Hospitals and rehabilitation clinics lend patients a machine that slowly bends and straightens the leg after knee surgery, for hours a day, while the patient lies on a bed. They need a knee continuous passive motion machine. They own the machines, move them from bed to bed, clean them with disinfectant and pay for repairs, so worn parts must be replaceable with ordinary tools.

One machine must serve the left or the right leg, and staff must change it over without tools. Patients must be able to stop it themselves. If power fails, the leg must stay where it is. Cloth pads are separate accessories. The clinics' mains leads end in an IEC C13 connector.

This is a middle-priced product: cost matters, but less than years of daily use. The maker is a medium-sized medical equipment firm with its own sheet metal, machining, welding and assembly, and regular suppliers for plastics, castings, plating, electronics and standard drive parts.

| Need | Target or limit |
|---|---|
| Volume | 800 a year |
| Patient | up to 135 kg, leg 25 kg |
| Hip to knee | 260 to 500 mm |
| Knee to sole | 317 to 620 mm |
| Knee movement | -3 to 130° |
| Fastest full bend | 50 s or less, adjustable down |
| Knee if its angle is misread | stopped within -15 to 145° |
| Ankle | 35° toes down to 25° up |
| Foot turn | 25° each way |
| Someone leaning on the top | 300 N |
| Size when stowed | 1,200 × 370 × 450 mm |
| Mass without pads and mains lead | 18 kg |
| Mains | 100 to 240 V, 20 W, class I |
| Enclosure | IP20 |

# The design

**What the leg asks**

The leg weighs 25 × 9.8 = 245 N. I put 150 N of that on the thigh support, 70 N under the calf and 25 N at the foot. The hard case is the nearly straight leg, where any linkage pushing from below has little leverage. I estimate 520 N of thrust there, still to be tested.

**Where to put the drive**

A motor at the knee is the direct answer. With the longest leg, 1.12 m, the knee would carry about 245 × 1.12 / 8 = 34 N m. A 0.9 N m gear motor would need a further 38:1 reduction, riding beside the patient's knee. I keep the drive in a low base instead. A carriage runs along the bed, and a strut on each side goes from it to a lug on the thigh frame. On the way the strut slides through a swivel under the calf frame, so one motion places both thigh and calf.

The struts are 465 mm from pin to pin, with two bends. With straight struts, the leg at -3° and a 500 mm thigh, the knee would stand about 131 mm high. The band under the thigh would then come to about 35 mm, and the floor of the cover's scoop is at 49 mm. The bends raise the knee to about 186 mm and the band to about 70 mm.

For that thigh the carriage runs from x = 48 to 617 mm. The rubber stops allow 43.5 to 619 mm, so the 575 mm stroke has little to spare.

**Screw, motor and brake**

A 12 × 3 trapezoidal screw would hold the leg without a brake. At about 0.36 efficiency, though, 0.9 N m gives 2π × 0.9 / 0.003 × 0.36 = 680 N, and 200 rpm gives 10 mm/s, or 58 s for the stroke. Both are too little. A 12 × 5 ball screw at 0.9 gives about 1,000 N, and the controller can run it at 14 mm/s.

At full thrust and rated speed the motor takes 12 × 2 = 24 W, past the 20 W allowed at the mains. It delivers 19 W of that and loses 5 W. The controller therefore slows the carriage to 5 mm/s while the frames are bent less than 20°, and there the motor takes 6 + 5 = 11 W at 1,000 N. Just short of the 1,250 N overload trip it would take 7 + 8 = 15 W. With the longest thigh that is 35 mm of travel, and it costs 35 / 5 - 35 / 14 = 4.5 s a bend.

A ball screw runs backward under load, so a spring-applied 0.1 N m brake sits on the motor's rear shaft. Through the 27:1 gearbox it holds 2π × 2.7 / 0.005 = 3,400 N. Two angular contact bearings take the thrust at the bulkhead. The motor hangs on four rubber mounts behind a jaw coupling.

**One hip support, two sides**

Two fixed hip posts would be stiff, but one would stand between the patient's legs. I use a single post on a block that slides 116 mm either way on a square bar. A telescopic slider joins it to the thigh tube on the treated side. Its two levers seat every 10 mm and cover 252 to 501 mm from hip to knee; any shorter, and the rod would meet the knuckle inside the thigh tube. At full length the slider still laps its rod by 30 mm.

The price is that nearly all the thrust runs down one side:

- **Carriage:** 520 N at 116 mm from the screw is a 60 N m twist. Acetal sliders 100 mm long react it with 600 N at each end. At a friction of 0.2 that adds 240 N. The struts' pins also stand 53 mm above the screw, and that tilt adds about 110 N, so the drive needs about 870 N. Sliders 60 mm long would bring that to about 1,100 N, past the rating. The nut hangs in a gimbal and sees thrust only.
- **Strut:** its upper bend stands about 79 mm off the line between the pins. In 16 × 3 mm S355 tube that gives 520 × 79 / 341 = 120 MPa. At the 1,250 N overload trip it is about 300 MPa. A 2 mm wall would reach about 370 MPa, past yield.
- **Thigh band:** 5 mm S355, the only tie between the two thigh tubes. I estimate a swing of 75 MPa a stroke at its welds, to be tested.

The thrust closes through bulkhead, tracks, end plates, cross bar and hip post, so the thin pan is not the main path.

**Fitting the lower leg**

One telescoping range from 317 to 620 mm would need calf rails that end 215 mm from the knee, because the ankle disc has to stop against them. The bow that carries the swivels sits at 238 mm. So the foot support's rods have two seats: in the rails for 442 to 620 mm, and in short sockets above them for 317 to 500 mm. The same knobs serve both.

The ankle clamps on slotted discs. The foot plate turns on a stud against a 50 mm friction ring.

**Keeping the knee within limits**

A potentiometer on the left knee pin measures the angle. A cam on the same pin opens a separate switch when the frames reach -13 or 130°, whatever the potentiometer reads. The hip axis lies 30 mm under the thigh tube, which adds 3.4 to 6.6° to the leg's bend. The switch therefore opens at a leg angle no further out than -9.6 or 136.6°. There is no solid stop at the knee to back it up, and a pin that slipped would fool both. So a screw in each of the thigh's knuckles stands with its 2.5 mm point 1.6 mm deep in the knee pin, and the pin can't turn there. The screw is set in thread locker, and would have to back out more than two turns to free the pin. The point's 0.1 mm of play is worth about 1° at the knee, which makes that -10.6 or 137.6°. The switch's own tolerance comes on top. The cam presses its roller only about 0.3 mm past the opening point, and a switch that opens later than that would not open at all. So the cam's height must be matched to the switch's data before release.

End switches open 1.5 mm before the carriage meets rubber. The thrust limit falls from 1,250 N when straight to 200 N at full bend, as the linkage gains leverage. The patient's stop key drops the motor relay and shuts the brake.

**Pieces at 800 a year**

The cover is 830 mm long. An injection mould of that size is hard to justify at this volume, so it is vacuum formed from 4 mm ABS and routed. That asks for draft and round edges. Pan, bulkhead, carriage and brackets are laser cut and bent, with no tools of their own. The cradle is welded steel tube, chromed so that it wipes clean. The knuckles are investment cast, since their lap and stem would take much milling. The hand control's shells are moulded, because they need bosses and a close seam.

Motor, screw, bearings, 12 V 45 W medical supply, switches, display, knobs and levers are bought.

**Mains and leads**

An inlet in the ABS cover would tie the mains wires to a part that service has to lift. It sits in an earthed steel barrier on the pan, which also separates the mains from the low voltage. The knee lead is coiled outside the base. Inside it becomes a flat cable that passes a slit in the cover. The hand control's cord has a screwed M8 plug.

**Building and opening it**

The drive is built as a unit on tracks and bulkhead, and then lowered on to the pan. Bearers, electrics, hip support, cover, cradle and foot support follow. Each swivel is threaded on to its finished strut, and then its liner and retaining ring go in.

For service, two clips and pins free the struts from the carriage. The panel's leads unplug, and the cover lifts off once its side fixings, the handle and the knee lead's grip are undone.

Pressed pins at knee and hip would need a press before their bushes could even be reached, so these pins slip in. A screw and a cap hold each knee pin, a head and a clip the hip pin. The ring that shuts in a swivel's liner is slit acetal and snaps into a groove. A small screwdriver lifts it out, and the slit liner then comes off the strut sideways.

**Against the brief**

- 25 kg leg: the drive's 1,000 N covers the estimated 870 N; thrust and endurance of the band's welds to be tested.
- 135 kg patient: fit not shown. The thigh band leaves about 204 mm between its ends; if a large thigh needs more, band and frames must be wider.
- Hip to knee: met, 252 to 501 mm. Knee to sole: met, 317 to 620 mm in two overlapping seats.
- Knee -3 to 130°: not secured with the longest thigh. Its nearest seat, 501 mm, puts the carriage at x = 617.6 mm at -3°, right on the end switch, so switch and stop must move outward; met with shorter ones.
- Full bend: met, 540 / 14 + 35 / 5 = 46 s with the slower travel near straight; to be timed. Setting it slower is up to the controller's software, which isn't in the model yet.
- Knee after a sensor fault: not shown until cam and switch are matched. The pin that works the switch is keyed; the run-on is to be tested.
- Ankle: met, 40° down and well past 25° up. Foot turn: met, 30° each way.
- Leaning, 300 N: to be tested. Two bearers catch the deck at about 90 MPa, but their thin top edges could buckle sideways, and would then need a flange.
- Stowed size: met, about 1,091 × 330 × 400 mm.
- Mass: to be weighed. The design figure is 15 kg; the parts add up to nearer 16.3 kg, of the 18 kg allowed.
- 100 to 240 V: met by the bought supply. The C14 inlet takes the clinics' C13 leads. 20 W: to be tested at the mains. Near straight the motor takes 11 W at 1,000 N, and brake and boards add about 4 W. An overload just short of the 1,250 N trip would make 15 + 4 = 19 W and leave the supply only 1 W, so it may pass 20 W until it trips. That stays open: the controller must slow further above 1,000 N, or the trip must come down. At 14 mm/s the overload trip keeps the thrust under 470 N, which makes 470 × 0.014 / 0.9 + 5 + 4 = 16 to 17 W. That leaves the supply 3 W for its own loss.
- Class I and IP20: to be tested. The pan's vents are 3 mm wide.
- Holding without power: 3,400 N by calculation; to be tested.
- Stop by the patient: there is a key on the hand control; its circuit is to be tested.
- Left or right leg without tools: met, by a knob and levers.
- Repair with ordinary tools: missed for the pressed bushes at the pivots, knee, swivels and hip, which need a press. They are too thin to do without their press fit, so before release an ordinary screw puller must be shown to change them; the model draws no hold for one. The pins at knee and hip and the swivels' liners come out with hand tools; the pins' added play and the snap of the liners' rings are to be tested.
- Years of daily use: no life is worked out yet for sliders, liners and screw; that and an endurance run come before release.
- Disinfectant: open. ABS and acrylic can craze, so the clinics' agents must be asked for and tried on both.
- Volume and cost: the processes suit 800 a year, but are not costed.

design.py (build123d, millimetres) builds the pieces and their assembly, and ends with product, the parts list, where each made piece names the folder of its shop programs. Its other words: bodies: what moves as one, the first standing still; joins: how the copies of a body hold; joints: a tree, each at 0 in the pose drawn; stops: copies that meet at the end of a range; loops: pins that close a linkage; couples: gears, screws, belts and cables; followers: pushed along until they touch; springs: their two ends; cables: drawn only; order: each copy with the way it comes from, and how far; show: about six seconds of the product at work; bends: pressed aside as the other moves; carries: the load of its use; yearly: how many are made in a year; spec: the ratings, loads, sizes and flows of such a product; drives: what moves each axis; tools: tool points with their payload; unit: two parts of one bought reducer or screw. Part 1 of 5:

FILE: design.py
"""Knee continuous passive motion machine with twin struts and a thigh support that changes sides.

x runs from the hip end of the cover to the foot, y to the patient's left. The machine stands stowed: the thigh slider is
drawn out of the thigh tube and lies on the hip block, and the folded thigh frame stands on the cross bar. For work the
slider is clamped in a thigh tube; that pins the thigh to the hip post, and the carriage then bends the knee.
The foot support's rods go in the calf rails (knee to sole 442 to 620) or, with the same two knobs, in the sockets above them (317 to 500).
The cloth pads for thigh, calf and foot are accessories, and are left off. The calf's is a sling, strapped round the rails at any length.
"""

import functools
import math
from collections import namedtuple

from build123d import *


LOW = (Align.CENTER, Align.CENTER, Align.MIN)
HIGH = (Align.CENTER, Align.CENTER, Align.MAX)
SIDES = (-1, 1)  # right, left
CLEAR = {2: 2.4, 3: 3.4, 4: 4.5, 5: 5.5, 6: 6.6}  # clearance holes of metric screws
PITCH = {1.6: 0.35, 3: 0.5, 4: 0.7, 5: 0.8, 6: 1, 8: 1.25}
CLINCH_HOLE = {3: 4.2, 4: 5.4, 6: 8.7}  # shanks of self-clinching nuts and standoffs


def sin(degrees):
    return math.sin(math.radians(degrees))


def cos(degrees):
    return math.cos(math.radians(degrees))


def tan(degrees):
    return math.tan(math.radians(degrees))


def polar(length, degrees):
    """A step in the side view: x forward, z up."""
    return Vector(length * cos(degrees), 0, length * sin(degrees))


def slope(step):
    return math.degrees(math.atan2(step.Z, step.X))


def at(origin, z_dir, x_dir=None):
    """The place of a piece whose own z axis points along z_dir."""
    return Plane(origin, x_dir=x_dir or ((0, 1, 0) if Vector(z_dir).X else (1, 0, 0)), z_dir=z_dir).location


# Cover
SHEET_ABS, WALL, DRAFT = 4, 3, 3  # sheet, and the wall that it thins to
COVER_L, COVER_HALF, NOSE_L, NOSE_HALF, NOSE_BOW = 768, 155, 830, 114, 8
RIM_Z, DECK_Z, EDGE_R, CORNER_R, NOTCH_R = 12, 66, 14, 20, 8
RAMP_X, RAMP_PLAN_R, RAMP_L, HUMP_H, HUMP_FALL = 670, 390, 46, 30, 5  # the hump's foot is an arc round the panel
CHANNEL_Z, CHANNEL_END = 49, 600
# x, half width of the floor and of the rim, blend radius
CHANNEL = [(-20, 46, 96, 40), (60, 43, 92, 38), (140, 36, 79, 31), (220, 28, 59, 20), (300, 21, 37, 10), (380, 19, 29, 6), (460, 19, 29, 6), (530, 19, 29, 6), (CHANNEL_END, 19, 29, 6)]
PAD_X, PAD_L, PAD_HALF, PAD_Z, PAD_DRAFT, PAD_R = 580, 92, 33, 71.5, 5, 4
HATCH_X, HATCH_L, HATCH_HALF, HATCH_Z, HATCH_R = 614, 84, 19, 52, 5  # opening under the panel
SLOT_X, SLOT_L, SLOT_W = 334, 612, 8
LIP_L, LIP_W, LIP_T, LIP_GAP = 616, 10, 2, 1.6
LEAD_X, LEAD_ANGLE, GROMMET_HOLE, SLIT_W = 128, 25, 8, 1.5  # the knee lead enters the left shoulder
COVER_SCREW_X, LEAD_SCREW_X, COVER_SCREW_H = (82, 380, 685), 152, 16
STRAP_X, STRAP_PITCH, STRAP_H = 375, 190, 26
NOSE_BUSH_X, NOSE_BUSH_H, NOSE_BUSH_D, NOSE_HOLE, NOSE_FLANGE_SIZE = 792, 20, 12, 12.5, (18, 2.5)
INLET_Y, INLET_Z, INLET_CUT, INLET_NOTCH_Z = -60, 30, (47.5, 27.5), 47  # IEC 60320 C14 with fuse and switch
NOTCH_CUTTER, NOTCH_RUN, PLATE_SLIT, PLATE_SLIT_Z = 32, 40, 6, 49.5
PANEL_T, PANEL_HALF, PANEL_L, PANEL_BOW, PANEL_R, PANEL_DROP, PANEL_FOOT_HALF = 1.5, 29, 88, 12, 8, 22, 15
PANEL_SCREW_X, PANEL_SCREW_Y, PANEL_PITCH, PANEL_PILOT = 621, 24, 52, 2.3
PANEL_SCREWS = [(PANEL_SCREW_X + t * PANEL_PITCH / 2, s * PANEL_SCREW_Y) for t in SIDES for s in SIDES]
LAMP_AT, LOCK_AT, LOCK_CUT, CORD_Z, CORD_HOLE = (641, -10), (641, 10), (9, 5), 60, 10.2  # the hand control plugs into an M8 socket, IEC 61076-2-104

# Chassis and drive
PAN_T, PAN_Z, PAN_R, PAN_GAP = 1.5, 6, 1.5, 0.05
PAN_X, PAN_END, PAN_NOSE, INLET_X = 7, 760, 810, 816
GUARD_END, GUARD_HALF = 820, 98  # the floor runs on under the nose, and keeps fingers from the mains
PAN_TOP = PAN_Z + PAN_T
SIDE_FLANGE, NOSE_FLANGE, HIP_FLANGE = (70, 745, 35), (779, 805, 30), (140, 32)
NOSE_FEET = [(725, s * 136) for s in SIDES]
TRACK_X, TRACK_L, TRACK_Y, TRACK_W, TRACK_H = 10, 680, 121, 21, 35
TRACK_WALL, TRACK_WAY = 7, 24
TRACK_SCREW_X, TRACK_SCREW_Y = (-308, -154, 0, 154, 308), 128
TRACK_SIDE_HOLES, TRACK_TOP_HOLES = (10, 100), (18, 31)  # from each end
WAY_Z, TRACK_TOP = PAN_TOP + TRACK_WALL + TRACK_WAY / 2, PAN_TOP + TRACK_H
TRACK_BACK = TRACK_Y + TRACK_W
SCREW_Z, SCREW_D, SCREW_LEAD, THREAD_X, JOURNAL_D = 28, 12, 5, 16, 8
PLATE_T, PLATE_R = 3, 3
BULKHEAD_X, BULKHEAD_HALF, BULKHEAD_FOOT, BULKHEAD_SCREWS = 646, 88, 24, (-78, -42, 42, 78)
BULKHEAD_SCREW_X, BULKHEAD_Z, EAR_L, EAR_Y = BULKHEAD_X + 16, TRACK_TOP + PLATE_T, 32, (110, 128, 145)  # its top flange bridges the tracks
HOUSING_X, HOUSING_L, HOUSING_W, HOUSING_H, HOUSING_EDGE, HOUSING_SCREW_Y = BULKHEAD_X + PLATE_T, 16, 68, 27, 2, 18
BEARING_D, BEARING_W, BEARING_RELIEF, BEARING_NIP = 22, 7, 17, 0.04  # two 708A, back to back
MOUNTS = [(s * 28, t * 8) for s in SIDES for t in SIDES]
STANDOFF_L, MOUNT_L, COUPLING_X, COUPLING_D, COUPLING_L = 20, 10, HOUSING_X + 20, 20, 25
MOTOR_PLATE_X = HOUSING_X + HOUSING_L + STANDOFF_L + MOUNT_L
MOTOR_X, MOTOR_BOSS, MOTOR_PCD = MOTOR_PLATE_X + PLATE_T, 22, 28
MOTOR_HOLES = [(MOTOR_PCD / 2 * cos(a), MOTOR_PCD / 2 * sin(a)) for a in (45, 135, 225, 315)]
SUPPLY_AT, SUPPLY_HOLES, EARTH_AT, VENT_X = (720, -65), (-27.5, 27.5), (769, -97), 738
BARRIER_CHEEKS, BARRIER_H, BARRIER_FOOT = [(-22, 80), (-GUARD_HALF, 38)], 44, 16  # y and length of each; the low voltage lies left of the long one
BARRIER_NUT, BARRIER_NUT_END = 10, 8  # from the cheek, and from the ends of its foot
BARRIER_SCREWS = [(x, y + s * BARRIER_NUT) for s, (y, length) in zip(SIDES, BARRIER_CHEEKS) for x in (INLET_X - length + BARRIER_NUT_END, PAN_NOSE - BARRIER_NUT_END)]
BOARD_AT, BOARD_SIZE, BOARD_HOLES, BOARD_Z, BOARD_T, BOARD_R = (726, 90), (68, 100), (56, 88), 14, 1.6, 2
TRAY_X, TRAY_HALF, TRAY_SCREWS = (588, 670), 46, [(BULKHEAD_X + 12, s * 41) for s in SIDES]
UPSTAND_HALF, UPSTAND_H, TRAY_SOCKET_H, TRAY_CUT = 14, 16.5, 10, (16.2, 8.2)
BEARER_Y, BEARER_T, BEARER_Z, BEARER_FLANGE, BEARER_TAB, BEARER_TAB_Z, BEARER_NUT = 50, 2, 17, 14, 18, (22, 38), 11
BEARER_TOP = [(30, 46.3), (150, 50.7), (200, 54), (230, 57.8), (262, DECK_Z - WALL - 0.5)]  # half a millimetre under the deck
BEARER_FACES = [s * BEARER_Y + BEARER_T / 2 for s in SIDES]
BEARER_SCREWS = [(y - BEARER_NUT, sum(BEARER_TAB_Z) / 2) for y in BEARER_FACES]
# The carriage, from the struts' pins: its arms reach past the bulkhead, so that the sliders are long enough for the one-sided thrust
CARRIAGE_BACK, CARRIAGE_FRONT, ARM_FRONT, ARM_Y, CARRIAGE_Z = -32, 25, 68, 93, 11
BLADE_NECK, BLADE_SHOULDER, EYE_R, STOP_T = 24, (40, 56, 22), 9, 3  # the shoulder's two heights, and its reach toward the bulkhead
STOP_STRIP, STOP_PAD_AT, MOTOR_REST_X = (200, 6), (26, 20), MOTOR_X + 80
SLIDER_L, SLIDER_X = ARM_FRONT - CARRIAGE_BACK, (ARM_FRONT + CARRIAGE_BACK) / 2
SLIDER_PLAY, SLIDER_SCREW_X, SLIDER_SCREW_RISE, PEG_D, PEG_L = 0.2, 38, 2, 10, 12
NUT_D, NUT_X, NUT_PCD, NUT_BLOCK = 24, -17, 32, (24, 44, 27)
YOKE_X, YOKE_BRIDGE, YOKE_HALF, YOKE_H, YOKE_FLOOR, YOKE_PLAY = (-7, 24), 10, 30, 21, 7, 0.2
GIMBAL_X, GIMBAL_PIN, YOKE_SCREW_X, YOKE_SHOULDER = 1, (6, 16), 17, 8
CARRIAGE_MIN = PAN_X + PAN_T + STOP_T - CARRIAGE_BACK
CARRIAGE_MAX = BULKHEAD_X - STOP_T - YOKE_X[1]

# Limit switches with roller levers. A switch's origin lies between its screw holes, its lever at +y and its terminals at -y
Switch = namedtuple("Switch", "case below pitch hole hinge reach wide terminal_pitch terminal")
END_SWITCH = Switch((19.8, 10.2, 6.4), 2.9, 9.5, 2.35, (-8.6, 7.6), 16, 3.6, 8, (3.2, 6.4))
KNEE_SWITCH = Switch((12.8, 6.5, 5.8), 1.5, 6.5, 2, (-5.4, 5.3), 10.8, 3.2, 5.08, (1.2, 3.5))
ROLLER_R, ROLLER_RISE, ARM_LIFT = 2.4, 3.4, 12.5
ARM_OPENS, ARM_PRESSED, ARM_STOP = 7.5, 9, 10.5  # degrees from rest


def roller(switch, pressed):
    """The roller's centre, with the lever pressed so far."""
    return Vector(switch.hinge) + Vector(switch.reach, ROLLER_RISE).rotate(Axis.Z, ARM_LIFT - pressed)


# Two hang on the left deck bearer; the carriage's floor lifts a roller and opens the switch END_LEAD before the rubber stop
END_LEAD, END_NOTCH, END_SWITCH_Y = 1.5, (6, 10), BEARER_FACES[1] + END_SWITCH.case[2] / 2
END_SWITCH_Z = round(CARRIAGE_Z + PLATE_T + ROLLER_R + roller(END_SWITCH, ARM_PRESSED).Y, 1)
END_EDGE = roller(END_SWITCH, ARM_OPENS).X - math.sqrt(ROLLER_R**2 - (END_SWITCH_Z - CARRIAGE_Z - PLATE_T - roller(END_SWITCH, ARM_OPENS).Y) ** 2)
END_SWITCH_X = [round(x - s * (END_LEAD + END_NOTCH[0] + END_EDGE), 1) for s, x in zip(SIDES, (CARRIAGE_MIN + CARRIAGE_BACK, CARRIAGE_MAX + CARRIAGE_FRONT))]
END_SCREWS = [(x + s * END_SWITCH.pitch / 2, END_SWITCH_Z) for x in END_SWITCH_X for s in SIDES]

# Cradle
RAIL_Y, KNEE, THIGH_ANGLE, PIVOT_Z = 116, Vector(-99, 0, 222), 69, 81
KNEE_RANGE = (-3, 130)  # of the leg, as the controller allows it: between the calf and the line from the hip's axis to the knee's
FLEXION = 180 - THIGH_ANGLE
TUBE_D, TUBE_WALL, THIGH_D, THIGH_WALL, BOW_D, BOW_WALL, ROD_D = 15, 1.3, 20, 1.8, 18, 2, 12  # walls
KNUCKLE_R, KNUCKLE_T, KNUCKLE_BORE, KNEE_GAP, KNEE_PIN_D = 14, 10.5, 12, 1, 10
KNEE_HEAD_T, KNEE_CAP_D, KNEE_CAP_T, KNEE_FLOAT = 2.5, 25, 6, 0.2
KNUCKLE_OUT = KNEE_GAP / 2 + KNUCKLE_T
THIGH_START, THIGH_END, THIGH_LEVER_U = 23, 187, 143
LUG_U, LUG_N, LUG_BASE, LUG_R = 86, 26, 24, 8
BAND_R, BAND_T, BAND_LAP = 107.5, 5, 3  # it alone keeps the one-sided thigh frame from racking
BAND_ENDS, BAND_MIDDLE, BAND_CORNERS = (125, 157), (99, 186), (35, 100)  # knee edge, hip edge
BAND_RISE = math.sqrt((BAND_R + THIGH_D / 2) ** 2 - RAIL_Y**2)  # the band's axis lies this far over the tubes
BAND_HALF = math.degrees(math.atan2(RAIL_Y, BAND_RISE)) + BAND_LAP
RAIL_START, RAIL_END, RAIL_KNOB_X, RAIL_KNOB_ANGLE, BOW_X = 28, 340, 316, 45, 238
BOW_R, BOW_LEAN, BOW_TOP, BOW_NOTCH = 112, 15, 3, TUBE_D + 0.2  # one bend between two short legs that lean inward
BOW_LEG = (RAIL_Y - BOW_R * cos(BOW_LEAN)) / sin(BOW_LEAN)
BOW_CENTRE = BOW_R * sin(BOW_LEAN) - BOW_LEG * cos(BOW_LEAN)
SOCKET_X, SOCKET_L, SOCKET_H, WEB_L, SOCKET_BOSS_ANGLE = 195, 40, 24, 36, 50
LOOP_X, LOOP_W, LOOP_OUT, WIRE_D, LOOP_ANGLE = 170, 32, 13, 3, 20
BOSS_D, BOSS_L, BOSS_SADDLE, BOSS_SKIRT = 10, 11.5, 10, 2
STRUT_D, STRUT_WALL = 16, 3  # one strut takes nearly all the thrust
STRUT_ARM, STRUT_MIDDLE, STRUT_R = 114, 273, 40
ARM_ANGLE, MIDDLE_ANGLE, LEG_ANGLE = -12, 11, -51
FORK_L, FORK_SPIGOT, FORK_SLOT, FORK_THROAT, FORK_FLATS, PIN_D, BUSH_D = 18, 8, 3.4, 12, 11, 6, 9
LUG = KNEE + polar(LUG_U, -THIGH_ANGLE) + polar(LUG_N, 90 - THIGH_ANGLE)
LOWER_BEND = LUG + polar(STRUT_ARM, ARM_ANGLE)
UPPER_BEND = LOWER_BEND + polar(STRUT_MIDDLE, MIDDLE_ANGLE)
STRUT_LEG = (UPPER_BEND.Z - PIVOT_Z) / sin(-LEG_ANGLE)
PIVOT = UPPER_BEND + polar(STRUT_LEG, LEG_ANGLE)
SWIVEL = LOWER_BEND + polar((KNEE.X + BOW_X - LOWER_BEND.X) / cos(MIDDLE_ANGLE), MIDDLE_ANGLE)
SWIVEL_DROP = KNEE.Z - SWIVEL.Z
SWIVEL_D, SWIVEL_L, SWIVEL_BACK, SWIVEL_PLAY, SWIVEL_BOSS_D = 23, 20, 12, 0.2, 14
TRUNNION_D, TRUNNION_L, TRUNNION_BUSH, LINER_W, LINER_T = 8, 7.5, (10, 15, 1), 8, 1.5  # the bush's seat, flange and wall
SENSOR_BOSS_X, SENSOR_T, SENSOR_SCREWS, POT_TAB = 47, 3, [(35, 0), (-8.5, 10.5)], 7.8
POT_MIDDLE, LEAD_CLIP_SCREW, LEAD_CLIP_TURN = 59, (17, 5.5), 142  # the frames' bend at the middle of the track
KNEE_SWITCH_X, KNEE_SWITCH_SCREW, WIRE_HOLE, WIRE_HOLE_D, WIRE_WAY = 23.9, 1.6, (33, -8), 4, 2.5  # under the sensor plate
KNEE_SWITCH_SCREWS = [(KNEE_SWITCH_X, s * KNEE_SWITCH.pitch / 2) for s in SIDES]
KNEE_TRIPS = (-13, 130)  # the frames' bends at which that switch opens, 3 degrees beyond the range of any leg
SENSOR_Y = RAIL_Y + TUBE_D / 2 + BOSS_L
CAP_R, CAP_TIP_R, CAP_L, CAP_H, CAP_STEP, CAP_SKIRT, CAP_WALL = 22, 13, 46, 24, (24, 17), 6, 2
LEAD_NOTCH, LEAD_D = (34, 5, 12), 3.5  # place, width and height of the lead's way out of the cap
RIBBON = (3.8, 1)  # inside the base the lead runs on as a flat cable, which passes the cover's slit

# Hip support
BAR_X, BAR_SIZE, BAR_WALL, BAR_R = -27, 25, 1.5, 3
BAR_Z = KNEE.Z - THIGH_END * sin(THIGH_ANGLE) - THIGH_D / 2 * cos(THIGH_ANGLE) - BAR_SIZE / 2  # the folded thigh tubes stand on it
END_PLATE_X, END_PLATE_H, END_PLATE_T = (-50, 120), 34, 4
BAR_POCKET, BAR_POCKET_DEPTH = BAR_SIZE + 0.1, 2.5  # it keys the bar against turning
HIP_Y, BLOCK_X, BLOCK_W, BLOCK_Z, BLOCK_PLAY, BLOCK_KNOB_Z = 79, (-52, -8), 52, (12, 67), 0.3, 27
HIP_ROD_D, HIP_ROD_WALL, HIP_ROD_Z, HIP_ROD_SEAT, HIP_ROD_PIN_X = 16, 1.8, 55, 38, -30
POST_X, POST_D, POST_FOOT, HIP_Z = -251, 20, 3, 82
HIP_PIN_D, HIP_PIN_HEAD, HIP_PIN_HOLE, HIP_BUSH_D = 8, (12, 1.5), 8.05, 10
POST_SLOT, POST_THROAT, TONGUE_T, TONGUE_L, HIP_DROP, HEAD_TOP = 8.2, 18, 8, 16, 30, 41
THIGH_ROD_L, THIGH_SLIDER, SLIDER_LEVER_X = 210, (20, 212), 30
INDEX_PITCH, DIMPLES, DIMPLE_D, INDEX_HOLES, INDEX_D = 10, (20, 18), 4.5, (15, 10), 4  # seats for the levers' cone points: the first, and their number
SLIDER_NOSE, THIGH_MOUTH = 1.2, 1  # lead-ins
SLIDER_UNDER = HIP_DROP - HIP_ROD_D / 2
HIP_TILT = math.degrees(math.atan2(SLIDER_UNDER, THIGH_SLIDER[1]) + math.asin((HIP_Z - BLOCK_Z[1]) / math.hypot(SLIDER_UNDER, THIGH_SLIDER[1])))  # its end lies on the block

# Foot support: x toward the sole, z toward the toes
ANKLE_X, TOES_DOWN, SLIDE_L, SLIDE_PAST, DISC_R, CLAMP_R, CLAMP_ANGLE, ARC_SLOT = 374, 28, 280, 9, 31, 21, 10, (-2, 147)
FOOT_T, FOOT_R, CHEEK_NOSE, FACET_X, BACK_X = 3, 4, 17, 58, 79
BACK_Z, FACET_Z, CHEEK_KNEE = ((51, 108), (48, 99)), (14, 75), (7, 48)
SOLE_X, TURN_Z, TURN_STOP_R, TURN_RANGE = 71, 78, 19, 30
SOLE_Z, SOLE_W, HEEL_W, SOLE_R = (-10, 208), 104, 80, 28
DISC_Y, SLEEVE_D, SPACER_L = RAIL_Y - ROD_D / 2 - PLATE_T, 8, 12.5

# Hand control: x across, y up, z toward the reader, from the seam of the shells
HAND_AT, SHELL_WALL, SHELL_DRAFT = (50, 134), 2.4, 1.5
HEAD_HALF, GRIP_HALF, HAND_Y, NECK_Y, HAND_BOW = 47, 33, (-79, 80), (6, 20), 5
GRIP_Z, HEAD_Z, STEP_CENTRE, STEP_R = 17, 26, -70, 84
BACK_DEPTH, HOOK_DEPTH, HOOK_STEP_Y = SOLE_X - HAND_AT[0], 16.5, 42
CASE_SCREWS = [(s * x, y) for x, y in ((24, 21), (16, -66)) for s in SIDES]
LCD_Y, LCD_Z, LCD_HOLES, WINDOW = 48, 15.5, (75, 31), (66, 16)
KEY_BOARD_Y, KEY_BOARD_Z, KEY_BOARD, KEY_BOARD_HOLES = -29, 8, (54, 62), (45, 53)
BOOT_T, BOOT_LIP, BOOT_BACK, BOOT_ARCS = 2.5, 3, -14, [(46, 48, 12), (-38, 60, 13)]
BEAD_DEPTH, BEAD_W = 0.8, 1.5  # a groove at the seam keeps the boot on
RELIEF_D, HOOK_T, HOOK_R, HOOK_W, HOOK_LEG, HOOK_Y, HOOK_SCREW_X = 9, 1.5, 3.5, 30, 14, 54, 9


# Sheet metal


def allowance(angle, radius, t):
    """Length of a bend in the flat."""
    return math.radians(abs(angle)) * (radius + k_factor(radius, t) * t)


def k_factor(radius, t):
    return 0.38 if radius <= t else 0.43 if radius <= 3 * t else 0.5


def flange(corner, height, angle, radius, t):
    """Where the bend line and the flange's edge lie in the flat, for a flange measured from the sharp outside corner."""
    setback = (radius + t) * tan(angle / 2)
    line = corner - setback + allowance(angle, radius, t) / 2
    return line, line + allowance(angle, radius, t) / 2 + height - setback


def folded(blank, t, bends, base=(0, 0)):
    """The blank, t thick, bent up along each (from, to, angle, radius); the flap lies to the right of its line."""
    zones = []
    for start, end, angle, radius in bends:
        line = Vector(end) - Vector(start)
        out, width = line.normalized().cross(Vector(0, 0, 1)), allowance(angle, radius, t)
        zones.append((Vector(start) - out * width / 2, line, out, width, angle, radius))
    flats = blank.cut(*[Face(Wire.make_polygon([p, p + line, p + line + out * w, p + out * w])) for p, line, out, w, _, _ in zones]).faces()
    solids, todo = [], [(Vector(base), Location())]
    while todo:
        point, place = todo.pop()
        flat = min(flats, key=lambda f: f.distance_to(point))
        solids.append(Solid.extrude(flat, (0, 0, t)).moved(place))
        for p, line, out, width, angle, radius in zones:
            if flat.distance_to(p + line / 2) < 1e-4:
                hinge = Axis(p + Vector(0, 0, t + radius), -line)
                edge = Face(Wire.make_polygon([p, p + line, p + line + Vector(0, 0, t), p + Vector(0, 0, t)]))
                solids.append(Solid.revolve(edge, angle, hinge).moved(place))
                turn = Location(hinge.position) * Location((0, 0, 0), hinge.direction, angle) * Location(-hinge.position)
                todo.append((p + line / 2 + out * (width + 0.5), place * turn * Location(-out * width)))
    return solids[0].fuse(*solids[1:]).clean()


# Cover


def channel_section(x, floor, rim, blend, inset):
    """The deck across at x, with the channel that widens into a scoop for the thigh."""
    shift = inset * math.tan(math.atan2(DECK_Z - CHANNEL_Z, rim - floor) / 2)
    top, low, edge = DECK_Z - inset, CHANNEL_Z - inset, COVER_HALF + 10
    with BuildSketch(Plane.YZ.offset(x)) as section:
        half = [(floor + shift, low), (rim + shift, top), (edge, top), (edge, 0)]
        Polygon(*half[::-1], *[(-y, z) for y, z in half], align=None)
        fillet([v for v in section.vertices() if abs(v.Y - low) < 0.01], blend + inset)
        fillet([v for v in section.vertices() if abs(v.Y - top) < 0.01 and abs(v.X) < edge - 1], blend - inset)
    return section.sketch


def cover_plan(inset):
    with BuildSketch(Plane.XY.offset(RIM_Z)) as plan:
        with BuildLine():
            half = [(NOSE_L - NOSE_BOW, NOSE_HALF), (COVER_L, NOSE_HALF), (COVER_L, COVER_HALF), (0, COVER_HALF)]
            Polyline(*half, *[(x, -y) for x, y in half[::-1]])
            ThreePointArc((NOSE_L - NOSE_BOW, -NOSE_HALF), (NOSE_L, 0), half[0])
        make_face()
        notches = [v for v in plan.vertices() if v.X == COVER_L and abs(v.Y) == NOSE_HALF]
        corners = [v for v in plan.vertices() if v not in notches]
        fillet(corners, CORNER_R)
        fillet([v for v in plan.vertices() if abs(v.X - COVER_L) + abs(abs(v.Y) - NOSE_HALF) < 0.01], NOTCH_R)
        if inset:
            offset(amount=-inset)
    return plan.sketch


def panel_plan(length, half):
    """Square at the hip end, bowed toward the hump."""
    with BuildSketch() as plan:
        with BuildLine():
            sides = Polyline((length - PANEL_BOW, half), (0, half), (0, -half), (length - PANEL_BOW, -half))
            ThreePointArc(sides @ 1, (length, 0), sides @ 0)
        make_face()
        fillet(plan.vertices().group_by(Axis.X)[-1], PANEL_R + half - PANEL_HALF)
    return plan.sketch


@functools.cache
def cover_skin(inset=0):
    """The cover as one solid; inset by the wall, it is the forming tool."""
    centre, ramp = RAMP_X - RAMP_PLAN_R, math.degrees(math.atan2(HUMP_H, RAMP_L))
    with BuildPart() as top:
        with BuildSketch(Plane.XZ) as hump:
            foot, crest = RAMP_X + 8 + inset * tan(ramp / 2), RAMP_X + RAMP_L + inset * tan(ramp / 2)
            far, deck = NOSE_L + 60, DECK_Z - inset
            Polygon((centre + 200, 0), (far, 0), (far, deck + HUMP_H - (far - crest) * tan(HUMP_FALL)), (crest, deck + HUMP_H), (foot, deck), (centre + 200, deck), align=None)
            fillet([v for v in hump.vertices() if abs(v.X - foot) < 0.01], 24 + inset)
            fillet([v for v in hump.vertices() if abs(v.X - crest) < 0.01], 36 - inset)
        revolve(axis=Axis((centre, 0, 0), (0, 0, 1)))
        with Locations((CHANNEL_END, 0, 0)):
            Box(NOSE_L - CHANNEL_END + 10, 2 * COVER_HALF + 20, 120, align=(Align.MIN, Align.CENTER, Align.MIN), mode=Mode.INTERSECT)
        loft([channel_section(*row, inset) for row in CHANNEL])
    with BuildPart() as skin:
        extrude(cover_plan(inset), 100, dir=(0, 0, 1), taper=DRAFT)
        add(top.part, mode=Mode.INTERSECT)
        walls = [f for f in skin.faces() if abs(f.normal_at().Z - sin(DRAFT)) < 0.002]
        rim = [e for f in walls for e in f.edges()]
        fillet([e for e in rim if e.bounding_box().min.Z > RIM_Z + 10], EDGE_R - inset)
        with BuildPart() as pad:  # seat of the panel; it closes the channel
            with BuildSketch(Plane((PAD_X, 0, PAD_Z - inset))):
                add(panel_plan(PAD_L, PAD_HALF))
                if inset:
                    offset(amount=-inset)
            extrude(amount=PAD_Z - CHANNEL_Z + 2, dir=(0, 0, -1), taper=-PAD_DRAFT)
            fillet([e for e in pad.edges() if e.bounding_box().max.Z > DECK_Z and (e.bounding_box().size.Z < 1 or e.center().X < PAD_X + 10)], PAD_R - inset)
    return skin.part


def wall(side, half=COVER_HALF):
    """On the outside of a side flange of the pan, at its foot: y runs up the drafted wall, z out through the cover."""
    corner = half - WALL - PAN_GAP + (RIM_Z - PAN_Z) * tan(DRAFT)
    return at((0, side * corner, PAN_Z), (0, side * cos(DRAFT), sin(DRAFT)), (-side, 0, 0))


def on_wall(side, x, h, out=WALL + PAN_GAP, half=COVER_HALF):
    return wall(side, half) * Pos(-side * x, h, out)


COVER_SCREWS = [(s, x, COVER_SCREW_H) for s in SIDES for x in COVER_SCREW_X if (s, x) != (1, COVER_SCREW_X[1])] + [(1, LEAD_SCREW_X, COVER_SCREW_H)]
STRAP_SCREWS = [(1, STRAP_X + s * STRAP_PITCH / 2, STRAP_H) for s in SIDES]
SHOULDER = Vector(LEAD_X, COVER_HALF - (DECK_Z - EDGE_R - RIM_Z) * tan(DRAFT) - EDGE_R, DECK_Z - EDGE_R)  # axis of the left edge's rounding
LEAD_WAY = Vector(0, cos(LEAD_ANGLE), sin(LEAD_ANGLE))
LEAD_ENTRY = SHOULDER + LEAD_WAY * EDGE_R
LEAD_SLIT_Z = LEAD_ENTRY.Z - 2
INLET_CUT_X = NOSE_L - 13 + NOTCH_CUTTER / 2
END_PLATE_Y = TRACK_BACK + END_PLATE_T / 2


def make_cover():
    with BuildPart() as cover:
        add(cover_skin())
        add(cover_skin(WALL), mode=Mode.SUBTRACT)
        with BuildSketch(Plane.XY.offset(DECK_Z - 2 * WALL)):
            with Locations(*[(SLOT_X, s * RAIL_Y) for s in SIDES]):
                SlotOverall(SLOT_L, SLOT_W)
        extrude(amount=3 * WALL, mode=Mode.SUBTRACT)
        with BuildSketch(Plane.XY.offset(HATCH_Z)):
            with Locations((HATCH_X, 0)):
                RectangleRounded(HATCH_L, 2 * HATCH_HALF, HATCH_R)
        extrude(amount=30, mode=Mode.SUBTRACT)
        with Locations(*[(x, y, PAD_Z) for x, y in PANEL_SCREWS]):
            Hole(PANEL_PILOT / 2, 2 * WALL)
        with BuildSketch(Plane.XY.offset(RIM_Z)):  # way in for the mains plug
            with Locations((INLET_CUT_X, INLET_Y)):
                SlotCenterToCenter(NOTCH_RUN, NOTCH_CUTTER, rotation=90)
        extrude(amount=INLET_NOTCH_Z - RIM_Z, mode=Mode.SUBTRACT)
        with Locations(*[(0, s * END_PLATE_Y, RIM_Z) for s in SIDES]):  # the end plates come out here
            Box(24, PLATE_SLIT, PLATE_SLIT_Z - RIM_Z, align=LOW, mode=Mode.SUBTRACT)
        with Locations((LEAD_X, COVER_HALF, RIM_Z)):  # the cover lifts off the knee lead's flat cable through this slit
            Box(SLIT_W, 16, LEAD_SLIT_Z - RIM_Z, align=LOW, mode=Mode.SUBTRACT)
        with Locations(at(LEAD_ENTRY, LEAD_WAY)):
            Cylinder(GROMMET_HOLE / 2, 4 * WALL, mode=Mode.SUBTRACT)
        with Locations(*[on_wall(*spot) for spot in COVER_SCREWS + STRAP_SCREWS]):
            Cylinder(CLEAR[4] / 2, 4 * WALL, mode=Mode.SUBTRACT)
        with Locations(*[on_wall(s, NOSE_BUSH_X, NOSE_BUSH_H, half=NOSE_HALF) for s in SIDES]):
            Cylinder(NOSE_HOLE / 2, 4 * WALL, mode=Mode.SUBTRACT)
    return cover.part


LIP_SECTION = [(0, 0), (LIP_W, 0), (LIP_W, LIP_T - 0.6), (LIP_W - 1, LIP_T), (3, LIP_T), (0, LIP_T - 0.8)]


def make_slot_lip():
    with BuildPart() as lip:
        with BuildSketch(Plane.YZ):
            Polygon(*LIP_SECTION, align=None)
        extrude(amount=LIP_L / 2, both=True)
    return lip.part


# The panel's blank lies face down, x from the hip edge of its seat
PANEL_ANGLE = 90 - PAD_DRAFT
PANEL_CORNER = 1 + PANEL_T * (1 - sin(PAD_DRAFT)) / cos(PAD_DRAFT)
PANEL_LINE, PANEL_EDGE = flange(PANEL_CORNER, PANEL_DROP, PANEL_ANGLE, PANEL_T, PANEL_T)
PANEL_BENDS = [((-PANEL_LINE, PANEL_HALF), (-PANEL_LINE, -PANEL_HALF), PANEL_ANGLE, PANEL_T)]
PANEL_PLACE = at((PAD_X, 0, PAD_Z + PANEL_T), (0, 0, -1))
CORD_DROP = (PAD_Z + PANEL_T - CORD_Z) / cos(PAD_DRAFT)
CORD_PLACE = at((PAD_X - PANEL_CORNER - CORD_DROP * sin(PAD_DRAFT), 0, CORD_Z), (-cos(PAD_DRAFT), 0, sin(PAD_DRAFT)))


def top_panel_blank():
    with BuildSketch() as blank:
        add(panel_plan(PANEL_L, PANEL_HALF))
        root = -PANEL_LINE - allowance(PANEL_ANGLE, PANEL_T, PANEL_T) / 2 - 1
        Polygon((1, -PANEL_HALF), (1, PANEL_HALF), (root, PANEL_HALF), (-PANEL_EDGE, PANEL_FOOT_HALF), (-PANEL_EDGE, -PANEL_FOOT_HALF), (root, -PANEL_HALF), align=None)
        with Locations(*[(x - PAD_X, y) for x, y in PANEL_SCREWS]):
            Circle(3.2 / 2, mode=Mode.SUBTRACT)
        with Locations((LAMP_AT[0] - PAD_X, -LAMP_AT[1])):
            Circle(3.1 / 2, mode=Mode.SUBTRACT)
        with Locations((LOCK_AT[0] - PAD_X, -LOCK_AT[1])):
            Rectangle(*LOCK_CUT, mode=Mode.SUBTRACT)
        with Locations((PANEL_DROP - CORD_DROP - PANEL_EDGE, 0)):
            Circle(CORD_HOLE / 2, mode=Mode.SUBTRACT)
    return blank.sketch


def make_top_panel():
    with BuildPart() as panel:
        add(folded(top_panel_blank(), PANEL_T, PANEL_BENDS, (20, 0)))
    return panel.part


BACKING_W = 8


def panel_backing_blank():
    with BuildSketch() as blank:
        RectangleRounded(PANEL_PITCH + BACKING_W, BACKING_W, 2)
        with GridLocations(PANEL_PITCH, 1, 2, 1):
            Circle(PANEL_PILOT / 2, mode=Mode.SUBTRACT)
    return blank.sketch


def make_panel_backing():
    """Cemented under the panel's seat, it gives the panel's screws their length of thread."""
    with BuildPart() as backing:
        extrude(panel_backing_blank(), SHEET_ABS)
    return backing.part


def make_nose_bush():
    """Socket for the optional wheels. It seats on the pan, so that its screw doesn't squeeze the cover."""
    with BuildPart() as bush:
        Cylinder(NOSE_FLANGE_SIZE[0] / 2, NOSE_FLANGE_SIZE[1], align=LOW)
        chamfer(bush.edges().group_by(Axis.Z)[-1], 0.5)
        Cylinder(NOSE_BUSH_D / 2, WALL + PAN_GAP, align=HIGH)
        Hole(CLEAR[6] / 2)
    return bush.part


# Chassis

LEAN, RELIEF = 90 + DRAFT, 4  # beside a flange, a sheet's edge stands so far back from the bend line
SIDE_LINE, SIDE_EDGE = flange(wall(1).position.Y, SIDE_FLANGE[2], LEAN, PAN_R, PAN_T)
NOSE_LINE, NOSE_EDGE = flange(wall(1, NOSE_HALF).position.Y, NOSE_FLANGE[2], LEAN, PAN_R, PAN_T)
HIP_LINE, HIP_EDGE = (-v for v in flange(-PAN_X, HIP_FLANGE[1], 90, PAN_R, PAN_T))
PAN_BENDS = [
    ((HIP_LINE, HIP_FLANGE[0]), (HIP_LINE, -HIP_FLANGE[0]), 90, PAN_R),
    ((NOSE_FLANGE[0], -NOSE_LINE), (NOSE_FLANGE[1], -NOSE_LINE), LEAN, PAN_R),
    ((NOSE_FLANGE[1], NOSE_LINE), (NOSE_FLANGE[0], NOSE_LINE), LEAN, PAN_R),
    ((SIDE_FLANGE[0], -SIDE_LINE), (SIDE_FLANGE[1], -SIDE_LINE), LEAN, PAN_R),
    ((SIDE_FLANGE[1], SIDE_LINE), (SIDE_FLANGE[0], SIDE_LINE), LEAN, PAN_R),
]
TRACK_HOLES = [(TRACK_X + TRACK_L / 2 + x, s * TRACK_SCREW_Y) for x in TRACK_SCREW_X for s in SIDES]
FEET, TRACK_SCREWS = TRACK_HOLES[:2] + TRACK_HOLES[-2:] + NOSE_FEET, TRACK_HOLES[2:-2]  # four feet stand right under the tracks
BOARD_POSTS = [(BOARD_AT[0] + s * BOARD_HOLES[0] / 2, BOARD_AT[1] + t * BOARD_HOLES[1] / 2) for s in SIDES for t in SIDES]
SUPPLY_SCREWS = [(SUPPLY_AT[0] + x, SUPPLY_AT[1]) for x in SUPPLY_HOLES]
TAIL_SPIGOT, DRIVER_HOLE = 12, 11
END_PLATE_SCREWS = [TRACK_X + x for x in TRACK_SIDE_HOLES]


def pan_blank():
    def on_hip_flange(y, z):
        return HIP_EDGE + HIP_FLANGE[1] - z + PAN_Z, y

    with BuildSketch() as blank:
        half = [(HIP_LINE + RELIEF, SIDE_LINE - RELIEF), (PAN_END, SIDE_LINE - RELIEF), (PAN_END, NOSE_LINE - RELIEF), (PAN_NOSE, NOSE_LINE - RELIEF)]
        Polygon(*[(x, -y) for x, y in half], *half[::-1], align=None)
        for s in SIDES:
            for (start, end, _), edge in ((SIDE_FLANGE, SIDE_EDGE), (NOSE_FLANGE, NOSE_EDGE)):
                with Locations(((start + end) / 2, s * edge / 2)):
                    RectangleRounded(end - start, edge, 3)
        with Locations((HIP_EDGE, 0)):
            RectangleRounded(80, 2 * HIP_FLANGE[0], 3, align=(Align.MIN, Align.CENTER))
        with Locations((GUARD_END, 0)):
            RectangleRounded(80, 2 * GUARD_HALF, 3, align=(Align.MAX, Align.CENTER))
        holes = [
            (CLEAR[4], TRACK_HOLES + BARRIER_SCREWS + [(BULKHEAD_SCREW_X, y) for y in BULKHEAD_SCREWS] + [on_hip_flange(*spot) for spot in BEARER_SCREWS]),
            (CLEAR[3], SUPPLY_SCREWS),
            (CLINCH_HOLE[3], BOARD_POSTS),
            (4, [EARTH_AT]),
            (CLINCH_HOLE[4], NOSE_FEET + [(x, s * (SIDE_EDGE - SIDE_FLANGE[2] + h)) for s, x, h in COVER_SCREWS + STRAP_SCREWS]),
            (CLINCH_HOLE[6], [(NOSE_BUSH_X, s * (NOSE_EDGE - NOSE_FLANGE[2] + NOSE_BUSH_H)) for s in SIDES]),
            (TAIL_SPIGOT + 0.2, [on_hip_flange(0, SCREW_Z)]),
            (DRIVER_HOLE, [(END_PLATE_SCREWS[1], s * (SIDE_EDGE - SIDE_FLANGE[2] + BAR_Z - PAN_Z)) for s in SIDES]),
        ]
        for d, spots in holes:
            with Locations(*spots):
                Circle(d / 2, mode=Mode.SUBTRACT)
        with Locations((VENT_X, 0)):  # air for motor and supply
            with GridLocations(10, 1, 7, 1):
                SlotOverall(40, 3, rotation=90, mode=Mode.SUBTRACT)
    return blank.sketch


def make_pan():
    with BuildPart() as pan:
        add(folded(pan_blank(), PAN_T, PAN_BENDS, (400, 0)))
    return pan.part


TRACK_SECTION = [(0, 0), (TRACK_W, 0), (TRACK_W, TRACK_H), (0, TRACK_H), (0, TRACK_WALL + TRACK_WAY), (TRACK_W - TRACK_WALL, TRACK_WALL + TRACK_WAY), (TRACK_W - TRACK_WALL, TRACK_WALL), (0, TRACK_WALL)]
TRACK_END_Y, TRACK_END_HOLE = TRACK_W - TRACK_WALL / 2, (4, 11, 14)  # thread, its depth and the drill's
EAR_SCREWS = [(TRACK_X + TRACK_L - x, s * (TRACK_Y + TRACK_END_Y)) for s in SIDES for x in TRACK_TOP_HOLES]


def make_track():
    """C section, alike at both ends so that one piece serves both sides."""
    with BuildPart() as track:
        with BuildSketch(Plane.YZ):
            Polygon(*TRACK_SECTION, align=None)
        extrude(amount=TRACK_L / 2, both=True)
        with Locations(*[(x, TRACK_SCREW_Y - TRACK_Y, TRACK_WALL) for x in TRACK_SCREW_X]):
            Cylinder(2, TRACK_WALL, align=HIGH, mode=Mode.SUBTRACT)
        with Locations(*[at((s * (TRACK_L / 2 - x), TRACK_W, BAR_Z - PAN_TOP), (0, 1, 0)) for s in SIDES for x in TRACK_SIDE_HOLES]):
            Cylinder(2.5, TRACK_WALL, align=HIGH, mode=Mode.SUBTRACT)
        with Locations(*[(s * (TRACK_L / 2 - x), TRACK_END_Y, TRACK_H) for s in SIDES for x in TRACK_TOP_HOLES]):
            tapped(*TRACK_END_HOLE)
    return track.part


def tapped(d, thread, drilled):
    """A blind tapped hole, down from the active locations."""
    Cylinder(d / 2, thread, align=HIGH, mode=Mode.SUBTRACT)
    Cylinder(round(d - PITCH[d], 1) / 2, drilled, align=HIGH, mode=Mode.SUBTRACT)


# The bulkhead's blank is its upright: x runs down from the screw's axis
BULKHEAD_LINE, BULKHEAD_EDGE = flange(SCREW_Z - PAN_TOP, BULKHEAD_FOOT, 90, PLATE_R, PLATE_T)
BRIDGE_LINE, BRIDGE_EDGE = (-v for v in flange(BULKHEAD_Z - SCREW_Z, BULKHEAD_FOOT, 90, PLATE_R, PLATE_T))
BULKHEAD_BENDS = [((x, -s * BULKHEAD_HALF), (x, s * BULKHEAD_HALF), 90, PLATE_R) for x, s in ((BULKHEAD_LINE, 1), (BRIDGE_LINE, -1))]


def on_bridge(x, y):
    """Where a point of the bulkhead's top flange lies in the blank."""
    return BRIDGE_EDGE + BULKHEAD_FOOT - x + BULKHEAD_X, y


def bulkhead_blank():
    neck, root, tip = EAR_Y
    with BuildSketch() as blank:
        half = [(BULKHEAD_EDGE, BULKHEAD_HALF), (BRIDGE_LINE - RELIEF, BULKHEAD_HALF), (BRIDGE_LINE - RELIEF, tip), on_bridge(BULKHEAD_X + EAR_L, tip), on_bridge(BULKHEAD_X + EAR_L, root), (BRIDGE_EDGE, neck)]
        Polygon(*half, *[(x, -y) for x, y in half[::-1]], align=None)
        fillet([v for v in blank.vertices() if abs(v.Y) > BULKHEAD_HALF or v.X > 0], 3)
        Circle(BEARING_RELIEF / 2, mode=Mode.SUBTRACT)
        holes = [
            (CLEAR[5], [(0, s * HOUSING_SCREW_Y) for s in SIDES]),
            (CLEAR[4], [on_bridge(*spot) for spot in EAR_SCREWS] + [(SCREW_Z - z, y) for y, z in BEARER_SCREWS]),
            (4, [on_bridge(*spot) for spot in TRAY_SCREWS]),  # tapped M4
            (CLINCH_HOLE[4], [(BULKHEAD_EDGE - BULKHEAD_FOOT + BULKHEAD_SCREW_X - BULKHEAD_X, y) for y in BULKHEAD_SCREWS]),
        ]
        for d, spots in holes:
            with Locations(*spots):
                Circle(d / 2, mode=Mode.SUBTRACT)
    return blank.sketch


def make_bulkhead():
    with BuildPart() as bulkhead:
        add(folded(bulkhead_blank(), PLATE_T, BULKHEAD_BENDS, (0, 60)))
    return bulkhead.part


# The deck bearer's blank is its web in the side view
BEARER_ENDS = [tuple(s * v for v in flange(s * x, BEARER_TAB, 90, BEARER_T, BEARER_T)) for s, x in zip(SIDES, (PAN_X + PAN_T, BULKHEAD_X))]  # bend line and edge
BEARER_SPAN = [line - s * RELIEF for s, (line, _) in zip(SIDES, BEARER_ENDS)]
BEARER_LINE, BEARER_EDGE = (-v for v in flange(-BEARER_Z, BEARER_FLANGE, 90, BEARER_T, BEARER_T))
BEARER_BENDS = [
    *[((line, BEARER_TAB_Z[s < 0]), (line, BEARER_TAB_Z[s > 0]), 90, BEARER_T) for s, (line, _) in zip(SIDES, BEARER_ENDS)],
    ((BEARER_SPAN[0], BEARER_LINE), (BEARER_SPAN[1], BEARER_LINE), 90, BEARER_T),
]


def deck_bearer_blank():
    (near, far), (low, high) = BEARER_SPAN, BEARER_TAB_Z
    with BuildSketch() as blank:
        Polygon((near, BEARER_EDGE), (far, BEARER_EDGE), (far, BEARER_TOP[-1][1]), *BEARER_TOP[::-1], (near, BEARER_TOP[0][1] - 2), align=None)
        with Locations((BEARER_ENDS[0][1], low)):
            RectangleRounded(BEARER_ENDS[1][1] - BEARER_ENDS[0][1], high - low, 3, align=(Align.MIN, Align.MIN))
        with Locations(*[(edge - s * (BEARER_TAB - BEARER_NUT), (low + high) / 2) for s, (_, edge) in zip(SIDES, BEARER_ENDS)]):
            Circle(CLINCH_HOLE[4] / 2, mode=Mode.SUBTRACT)
        with Locations(*END_SCREWS):
            Circle(CLEAR[2] / 2, mode=Mode.SUBTRACT)
    return blank.sketch


def make_deck_bearer():
    """The slots cut the deck free; when someone leans on it, it comes down on two of these and stays clear of the drive."""
    with BuildPart() as bearer:
        add(folded(deck_bearer_blank(), BEARER_T, BEARER_BENDS, (BULKHEAD_X / 2, SCREW_Z)))
    return bearer.part


# The barrier's blank is its front wall, seen from inside: x runs to the right, y up from the pan
CHEEK_FOLDS = [tuple(s * v for v in flange(-s * y, length, 90, PAN_R, PAN_T)) for s, (y, length) in zip(SIDES, BARRIER_CHEEKS)]  # bend line and edge
BARRIER_LINE, BARRIER_EDGE = (-v for v in flange(0, BARRIER_FOOT, 90, PAN_R, PAN_T))
BARRIER_FEET = [sorted((edge, edge - s * (length - INLET_X + PAN_NOSE))) for s, (_, edge), (_, length) in zip(SIDES, CHEEK_FOLDS, BARRIER_CHEEKS)]
CHEEK_SPAN = (BARRIER_LINE + RELIEF, BARRIER_H)
BARRIER_BENDS = [
    *[((start, BARRIER_LINE), (end, BARRIER_LINE), 90, PAN_R) for start, end in BARRIER_FEET],
    *[((line, CHEEK_SPAN[s < 0]), (line, CHEEK_SPAN[s > 0]), 90, PAN_R) for s, (line, _) in zip(SIDES, CHEEK_FOLDS)][::-1],
]
BARRIER_BASE = (-INLET_Y, RELIEF)


def mains_barrier_blank():
    (left, _), (right, _) = CHEEK_FOLDS
    with BuildSketch() as blank:
        with Locations((left - 2 * RELIEF, CHEEK_SPAN[0])):
            Rectangle(right - left + 4 * RELIEF, CHEEK_SPAN[1] - CHEEK_SPAN[0], align=(Align.MIN, Align.MIN))
        for start, end, low in [(left + RELIEF, right - RELIEF, 0)] + [(*foot, BARRIER_EDGE) for foot in BARRIER_FEET]:
            with Locations((start, low)):
                RectangleRounded(end - start, BARRIER_H - low, 3, align=(Align.MIN, Align.MIN))
        with Locations((-INLET_Y, INLET_Z - PAN_TOP)):
            RectangleRounded(*INLET_CUT, 1, mode=Mode.SUBTRACT)
        with Locations(*[(x - s * BARRIER_NUT_END, BARRIER_EDGE + BARRIER_FOOT - BARRIER_NUT) for foot in BARRIER_FEET for s, x in zip(SIDES, foot)]):
            Circle(CLINCH_HOLE[4] / 2, mode=Mode.SUBTRACT)
    return blank.sketch


def make_mains_barrier():
    """Its front wall holds the inlet, and the two cheeks take the plug's push down to the pan.
    It is earthed through the pan: a mains wire that comes off its terminal is too short to get past it."""
    with BuildPart() as barrier:
        add(folded(mains_barrier_blank(), PAN_T, BARRIER_BENDS, BARRIER_BASE))
    return barrier.part


TRAY_LINE, TRAY_EDGE = flange(TRAY_X[1], UPSTAND_H, 90, PAN_R, PAN_T)
TRAY_BENDS = [((TRAY_LINE, -UPSTAND_HALF), (TRAY_LINE, UPSTAND_HALF), 90, PAN_R)]


def lead_tray_blank():
    with BuildSketch() as blank:
        with Locations((TRAY_X[0], 0)):
            for end, half in ((TRAY_LINE - RELIEF, TRAY_HALF), (TRAY_EDGE, UPSTAND_HALF)):
                RectangleRounded(end - TRAY_X[0], 2 * half, 3, align=(Align.MIN, Align.CENTER))
        with Locations((TRAY_EDGE - UPSTAND_H + TRAY_SOCKET_H, 0)):
            Rectangle(*TRAY_CUT[::-1], mode=Mode.SUBTRACT)
        with Locations(*TRAY_SCREWS):
            Circle(CLEAR[4] / 2, mode=Mode.SUBTRACT)
    return blank.sketch


def make_lead_tray():
    """It holds the socket for the panel's leads under the cover's opening, and keeps their slack off the screw."""
    with BuildPart() as tray:
        add(folded(lead_tray_blank(), PAN_T, TRAY_BENDS, (BULKHEAD_X, 0)))
    return tray.part


BEARING_SEAT = 2 * BEARING_W - BEARING_NIP


def housing_outline():
    with BuildSketch() as outline:
        RectangleRounded(HOUSING_W, HOUSING_H, 3)
    return outline.sketch


def make_bearing_housing():
    """Its face z = 0 lies on the bulkhead, which nips the two outer rings."""
    with BuildPart() as housing:
        extrude(housing_outline(), -HOUSING_L)
        chamfer(housing.edges().group_by(Axis.Z)[-1], HOUSING_EDGE)
        Cylinder(BEARING_D / 2, BEARING_SEAT, align=HIGH, mode=Mode.SUBTRACT)
        chamfer(housing.edges().filter_by(GeomType.CIRCLE).filter_by(lambda e: e.radius == BEARING_D / 2).sort_by(Axis.Z)[-1], 0.3)
        Hole(BEARING_RELIEF / 2)
        with Locations(*[(s * HOUSING_SCREW_Y, 0) for s in SIDES]):
            Hole(5 / 2)
        with Locations(*MOUNTS):
            Hole(4 / 2)
    return housing.part


MOTOR_SCREW_HOLE = 3.2

def motor_plate_blank():
    with BuildSketch() as blank:
        RectangleRounded(HOUSING_W + 2, 36, 4)
        Circle(MOTOR_BOSS / 2 + 0.1, mode=Mode.SUBTRACT)
        with Locations(*MOTOR_HOLES):
            Circle(MOTOR_SCREW_HOLE / 2, mode=Mode.SUBTRACT)
        with Locations(*MOUNTS):
            Circle(CLEAR[4] / 2, mode=Mode.SUBTRACT)
    return blank.sketch


def make_motor_plate():
    with BuildPart() as plate:
        extrude(motor_plate_blank(), PLATE_T)
    return plate.part


TAIL_L, TAIL_D, TAIL_SPIGOT_L, TAIL_BORE = THREAD_X - PAN_X - PAN_T - 0.5, 16, PAN_T + 0.5, JOURNAL_D + 0.1


def make_tail_bush():
    with BuildPart() as bush:
        Cylinder(TAIL_D / 2, TAIL_L, align=HIGH)
        Cylinder(TAIL_SPIGOT / 2, TAIL_SPIGOT_L, align=LOW)
        chamfer(bush.edges().group_by(Axis.Z)[-1], 0.4)
        Hole(TAIL_BORE / 2)
    return bush.part


# Carriage: a U whose blades rise through the slots
BLADE_LINE, BLADE_EYE = flange(RAIL_Y + PLATE_T / 2, PIVOT_Z - CARRIAGE_Z, 90, PLATE_R, PLATE_T)
CARRIAGE_BENDS = [((SLIDER_X - s * SLIDER_L / 2, -s * BLADE_LINE), (SLIDER_X + s * SLIDER_L / 2, -s * BLADE_LINE), 90, PLATE_R) for s in SIDES]
SLIDER_T = TRACK_BACK - TRACK_WALL - SLIDER_PLAY - RAIL_Y - PLATE_T / 2
PEG_SEAT, YOKE_PIVOT = PEG_D - 0.1, YOKE_SHOULDER + 0.1


def carriage_blank():
    def up(z):
        return BLADE_EYE - PIVOT_Z + z

    low, high, reach = BLADE_SHOULDER
    with BuildSketch() as blank:
        neck = [(BLADE_NECK / 2, up(high)), (BLADE_NECK / 2, up(DECK_Z + 3)), (EYE_R, BLADE_EYE)]
        arm = [(CARRIAGE_FRONT, 0), (CARRIAGE_FRONT, ARM_Y), (ARM_FRONT, ARM_Y), (ARM_FRONT, up(low)), (reach, up(low))]
        Polygon(*arm, *neck, *[(-x, y) for x, y in neck[::-1]], (CARRIAGE_BACK, up(low)), (CARRIAGE_BACK, 0), align=None)
        fillet(blank.vertices().sort_by_distance(arm[1])[0], 6)
        with Locations((0, BLADE_EYE)):
            Circle(EYE_R)
            Circle(BUSH_D / 2, mode=Mode.SUBTRACT)
        with Locations(*[(SLIDER_X + s * SLIDER_SCREW_X, up(WAY_Z + SLIDER_SCREW_RISE)) for s in SIDES]):
            Circle(CLEAR[5] / 2, mode=Mode.SUBTRACT)
        mirror(about=Plane.XZ)
        with Locations((NUT_X + 1, 0)):  # room for the nut's flange
            RectangleRounded(-CARRIAGE_BACK, NUT_BLOCK[1], 3, align=(Align.MAX, Align.CENTER), mode=Mode.SUBTRACT)
        with Locations((CARRIAGE_BACK, END_SWITCH_Y), (CARRIAGE_FRONT, END_SWITCH_Y)):  # the end switches' rollers run into these
            RectangleRounded(2 * END_NOTCH[0], END_NOTCH[1], 3, mode=Mode.SUBTRACT)
        with Locations((YOKE_SCREW_X, 0)):
            Circle(YOKE_PIVOT / 2, mode=Mode.SUBTRACT)
    return blank.sketch


def make_carriage():
    with BuildPart() as carriage:
        add(folded(carriage_blank(), PLATE_T, CARRIAGE_BENDS))
    return carriage.part


def slider_outline():
    with BuildSketch() as outline:
        Rectangle(SLIDER_L, TRACK_WAY - SLIDER_PLAY)
        chamfer(outline.vertices(), 1.5)
    return outline.sketch


def make_slider():
    """It is pressed on two steel pegs, which are screwed to the blade."""
    with BuildPart() as slider:
        extrude(slider_outline(), -SLIDER_T)
        with Locations(*[(s * SLIDER_SCREW_X, SLIDER_SCREW_RISE) for s in SIDES]):
            CounterSinkHole(PEG_SEAT / 2, PEG_SEAT / 2 + 0.5, counter_sink_angle=90)
    return slider.part


# The nut hangs in a gimbal, and so takes thrust only: its block nods on two pins in the yoke, and the yoke turns on the carriage
NUT_SEAT, GIMBAL_SEAT, GIMBAL_BORE = NUT_D + 0.04, GIMBAL_PIN[0] - 0.03, GIMBAL_PIN[0] + 0.03
FLANGE_HOLE = (4, 11.5, 13.5)  # thread, its depth and the drill's
YOKE_Z, YOKE_GAP, YOKE_R = CARRIAGE_Z + PLATE_T, NUT_BLOCK[1] + 2 * YOKE_PLAY, 3


def nut_block_outline():
    with BuildSketch() as outline:
        RectangleRounded(*NUT_BLOCK[1:], 2)
    return outline.sketch


def make_nut_block():
    """The nut's flange seats on z = 0."""
    with BuildPart() as block:
        extrude(nut_block_outline(), -NUT_BLOCK[0])
        Hole(NUT_SEAT / 2)
        chamfer(block.edges().filter_by(GeomType.CIRCLE).filter_by(lambda e: e.radius > 10).sort_by(Axis.Z)[-1], 0.3)
        with Locations(*[(s * NUT_PCD / 2, 0) for s in SIDES]):
            tapped(*FLANGE_HOLE)
        cross_hole(GIMBAL_SEAT, NUT_X - GIMBAL_X, -NUT_BLOCK[1] / 2, NUT_BLOCK[1])
    return block.part


def yoke_outline():
    with BuildSketch() as outline:
        with Locations((sum(YOKE_X) / 2, 0)):
            RectangleRounded(YOKE_X[1] - YOKE_X[0], 2 * YOKE_HALF, 1)
    return outline.sketch


def make_nut_yoke():
    """It stands on the carriage's floor, z = 0; the screw passes over its bridge."""
    with BuildPart() as yoke:
        extrude(yoke_outline(), YOKE_H)
        with Locations((0, 0, YOKE_FLOOR)):
            Box(4 * YOKE_X[1], YOKE_GAP, YOKE_H, align=LOW, mode=Mode.SUBTRACT)
        with BuildSketch():
            with Locations((YOKE_BRIDGE, 0)):
                RectangleRounded(4 * YOKE_BRIDGE, YOKE_GAP, YOKE_R, align=(Align.MAX, Align.CENTER))
            with Locations((YOKE_SCREW_X, 0)):
                Circle(6 / 2)  # tapped M6
        extrude(amount=YOKE_FLOOR, mode=Mode.SUBTRACT)
        with Locations(at((GIMBAL_X, 0, SCREW_Z - YOKE_Z), (0, 1, 0))):
            Cylinder(GIMBAL_BORE / 2, 2 * YOKE_HALF, mode=Mode.SUBTRACT)
    return yoke.part


# Cradle: chromed steel, welded. Tubes and rods run along their own z; a cross hole points along x


def ring(d, wall):
    with BuildSketch() as section:
        Circle(d / 2)
        Circle(d / 2 - wall, mode=Mode.SUBTRACT)
    return section.sketch


def cross_hole(d, z, start=0, length=20):
    """A hole along x, cut in the part that is being built."""
    with Locations(at((start, 0, z), (1, 0, 0))):
        Cylinder(d / 2, length, align=LOW, mode=Mode.SUBTRACT)


def half_section(*points):
    """The outline (r, z) of a turned piece."""
    with BuildSketch(Plane.XZ) as section:
        Polygon(*points, align=None)
    return section.sketch


SPIGOT_D, COLLAR_D, VENT_D, STUD_HOLE = TUBE_D - 2 * TUBE_WALL - 0.2, THIGH_D - 2 * THIGH_WALL - 0.2, 3, 6.5
KNUCKLE_NECK, KNUCKLE_LAP, KNUCKLE_L = 13, 17, 38
KNUCKLE_WEB = [(10, 14, 10), (KNUCKLE_LAP + 1, 14, 10), (THIGH_START - 0.5, 11, 6.5)]  # x, width and height: it makes up for what the lap takes from the neck
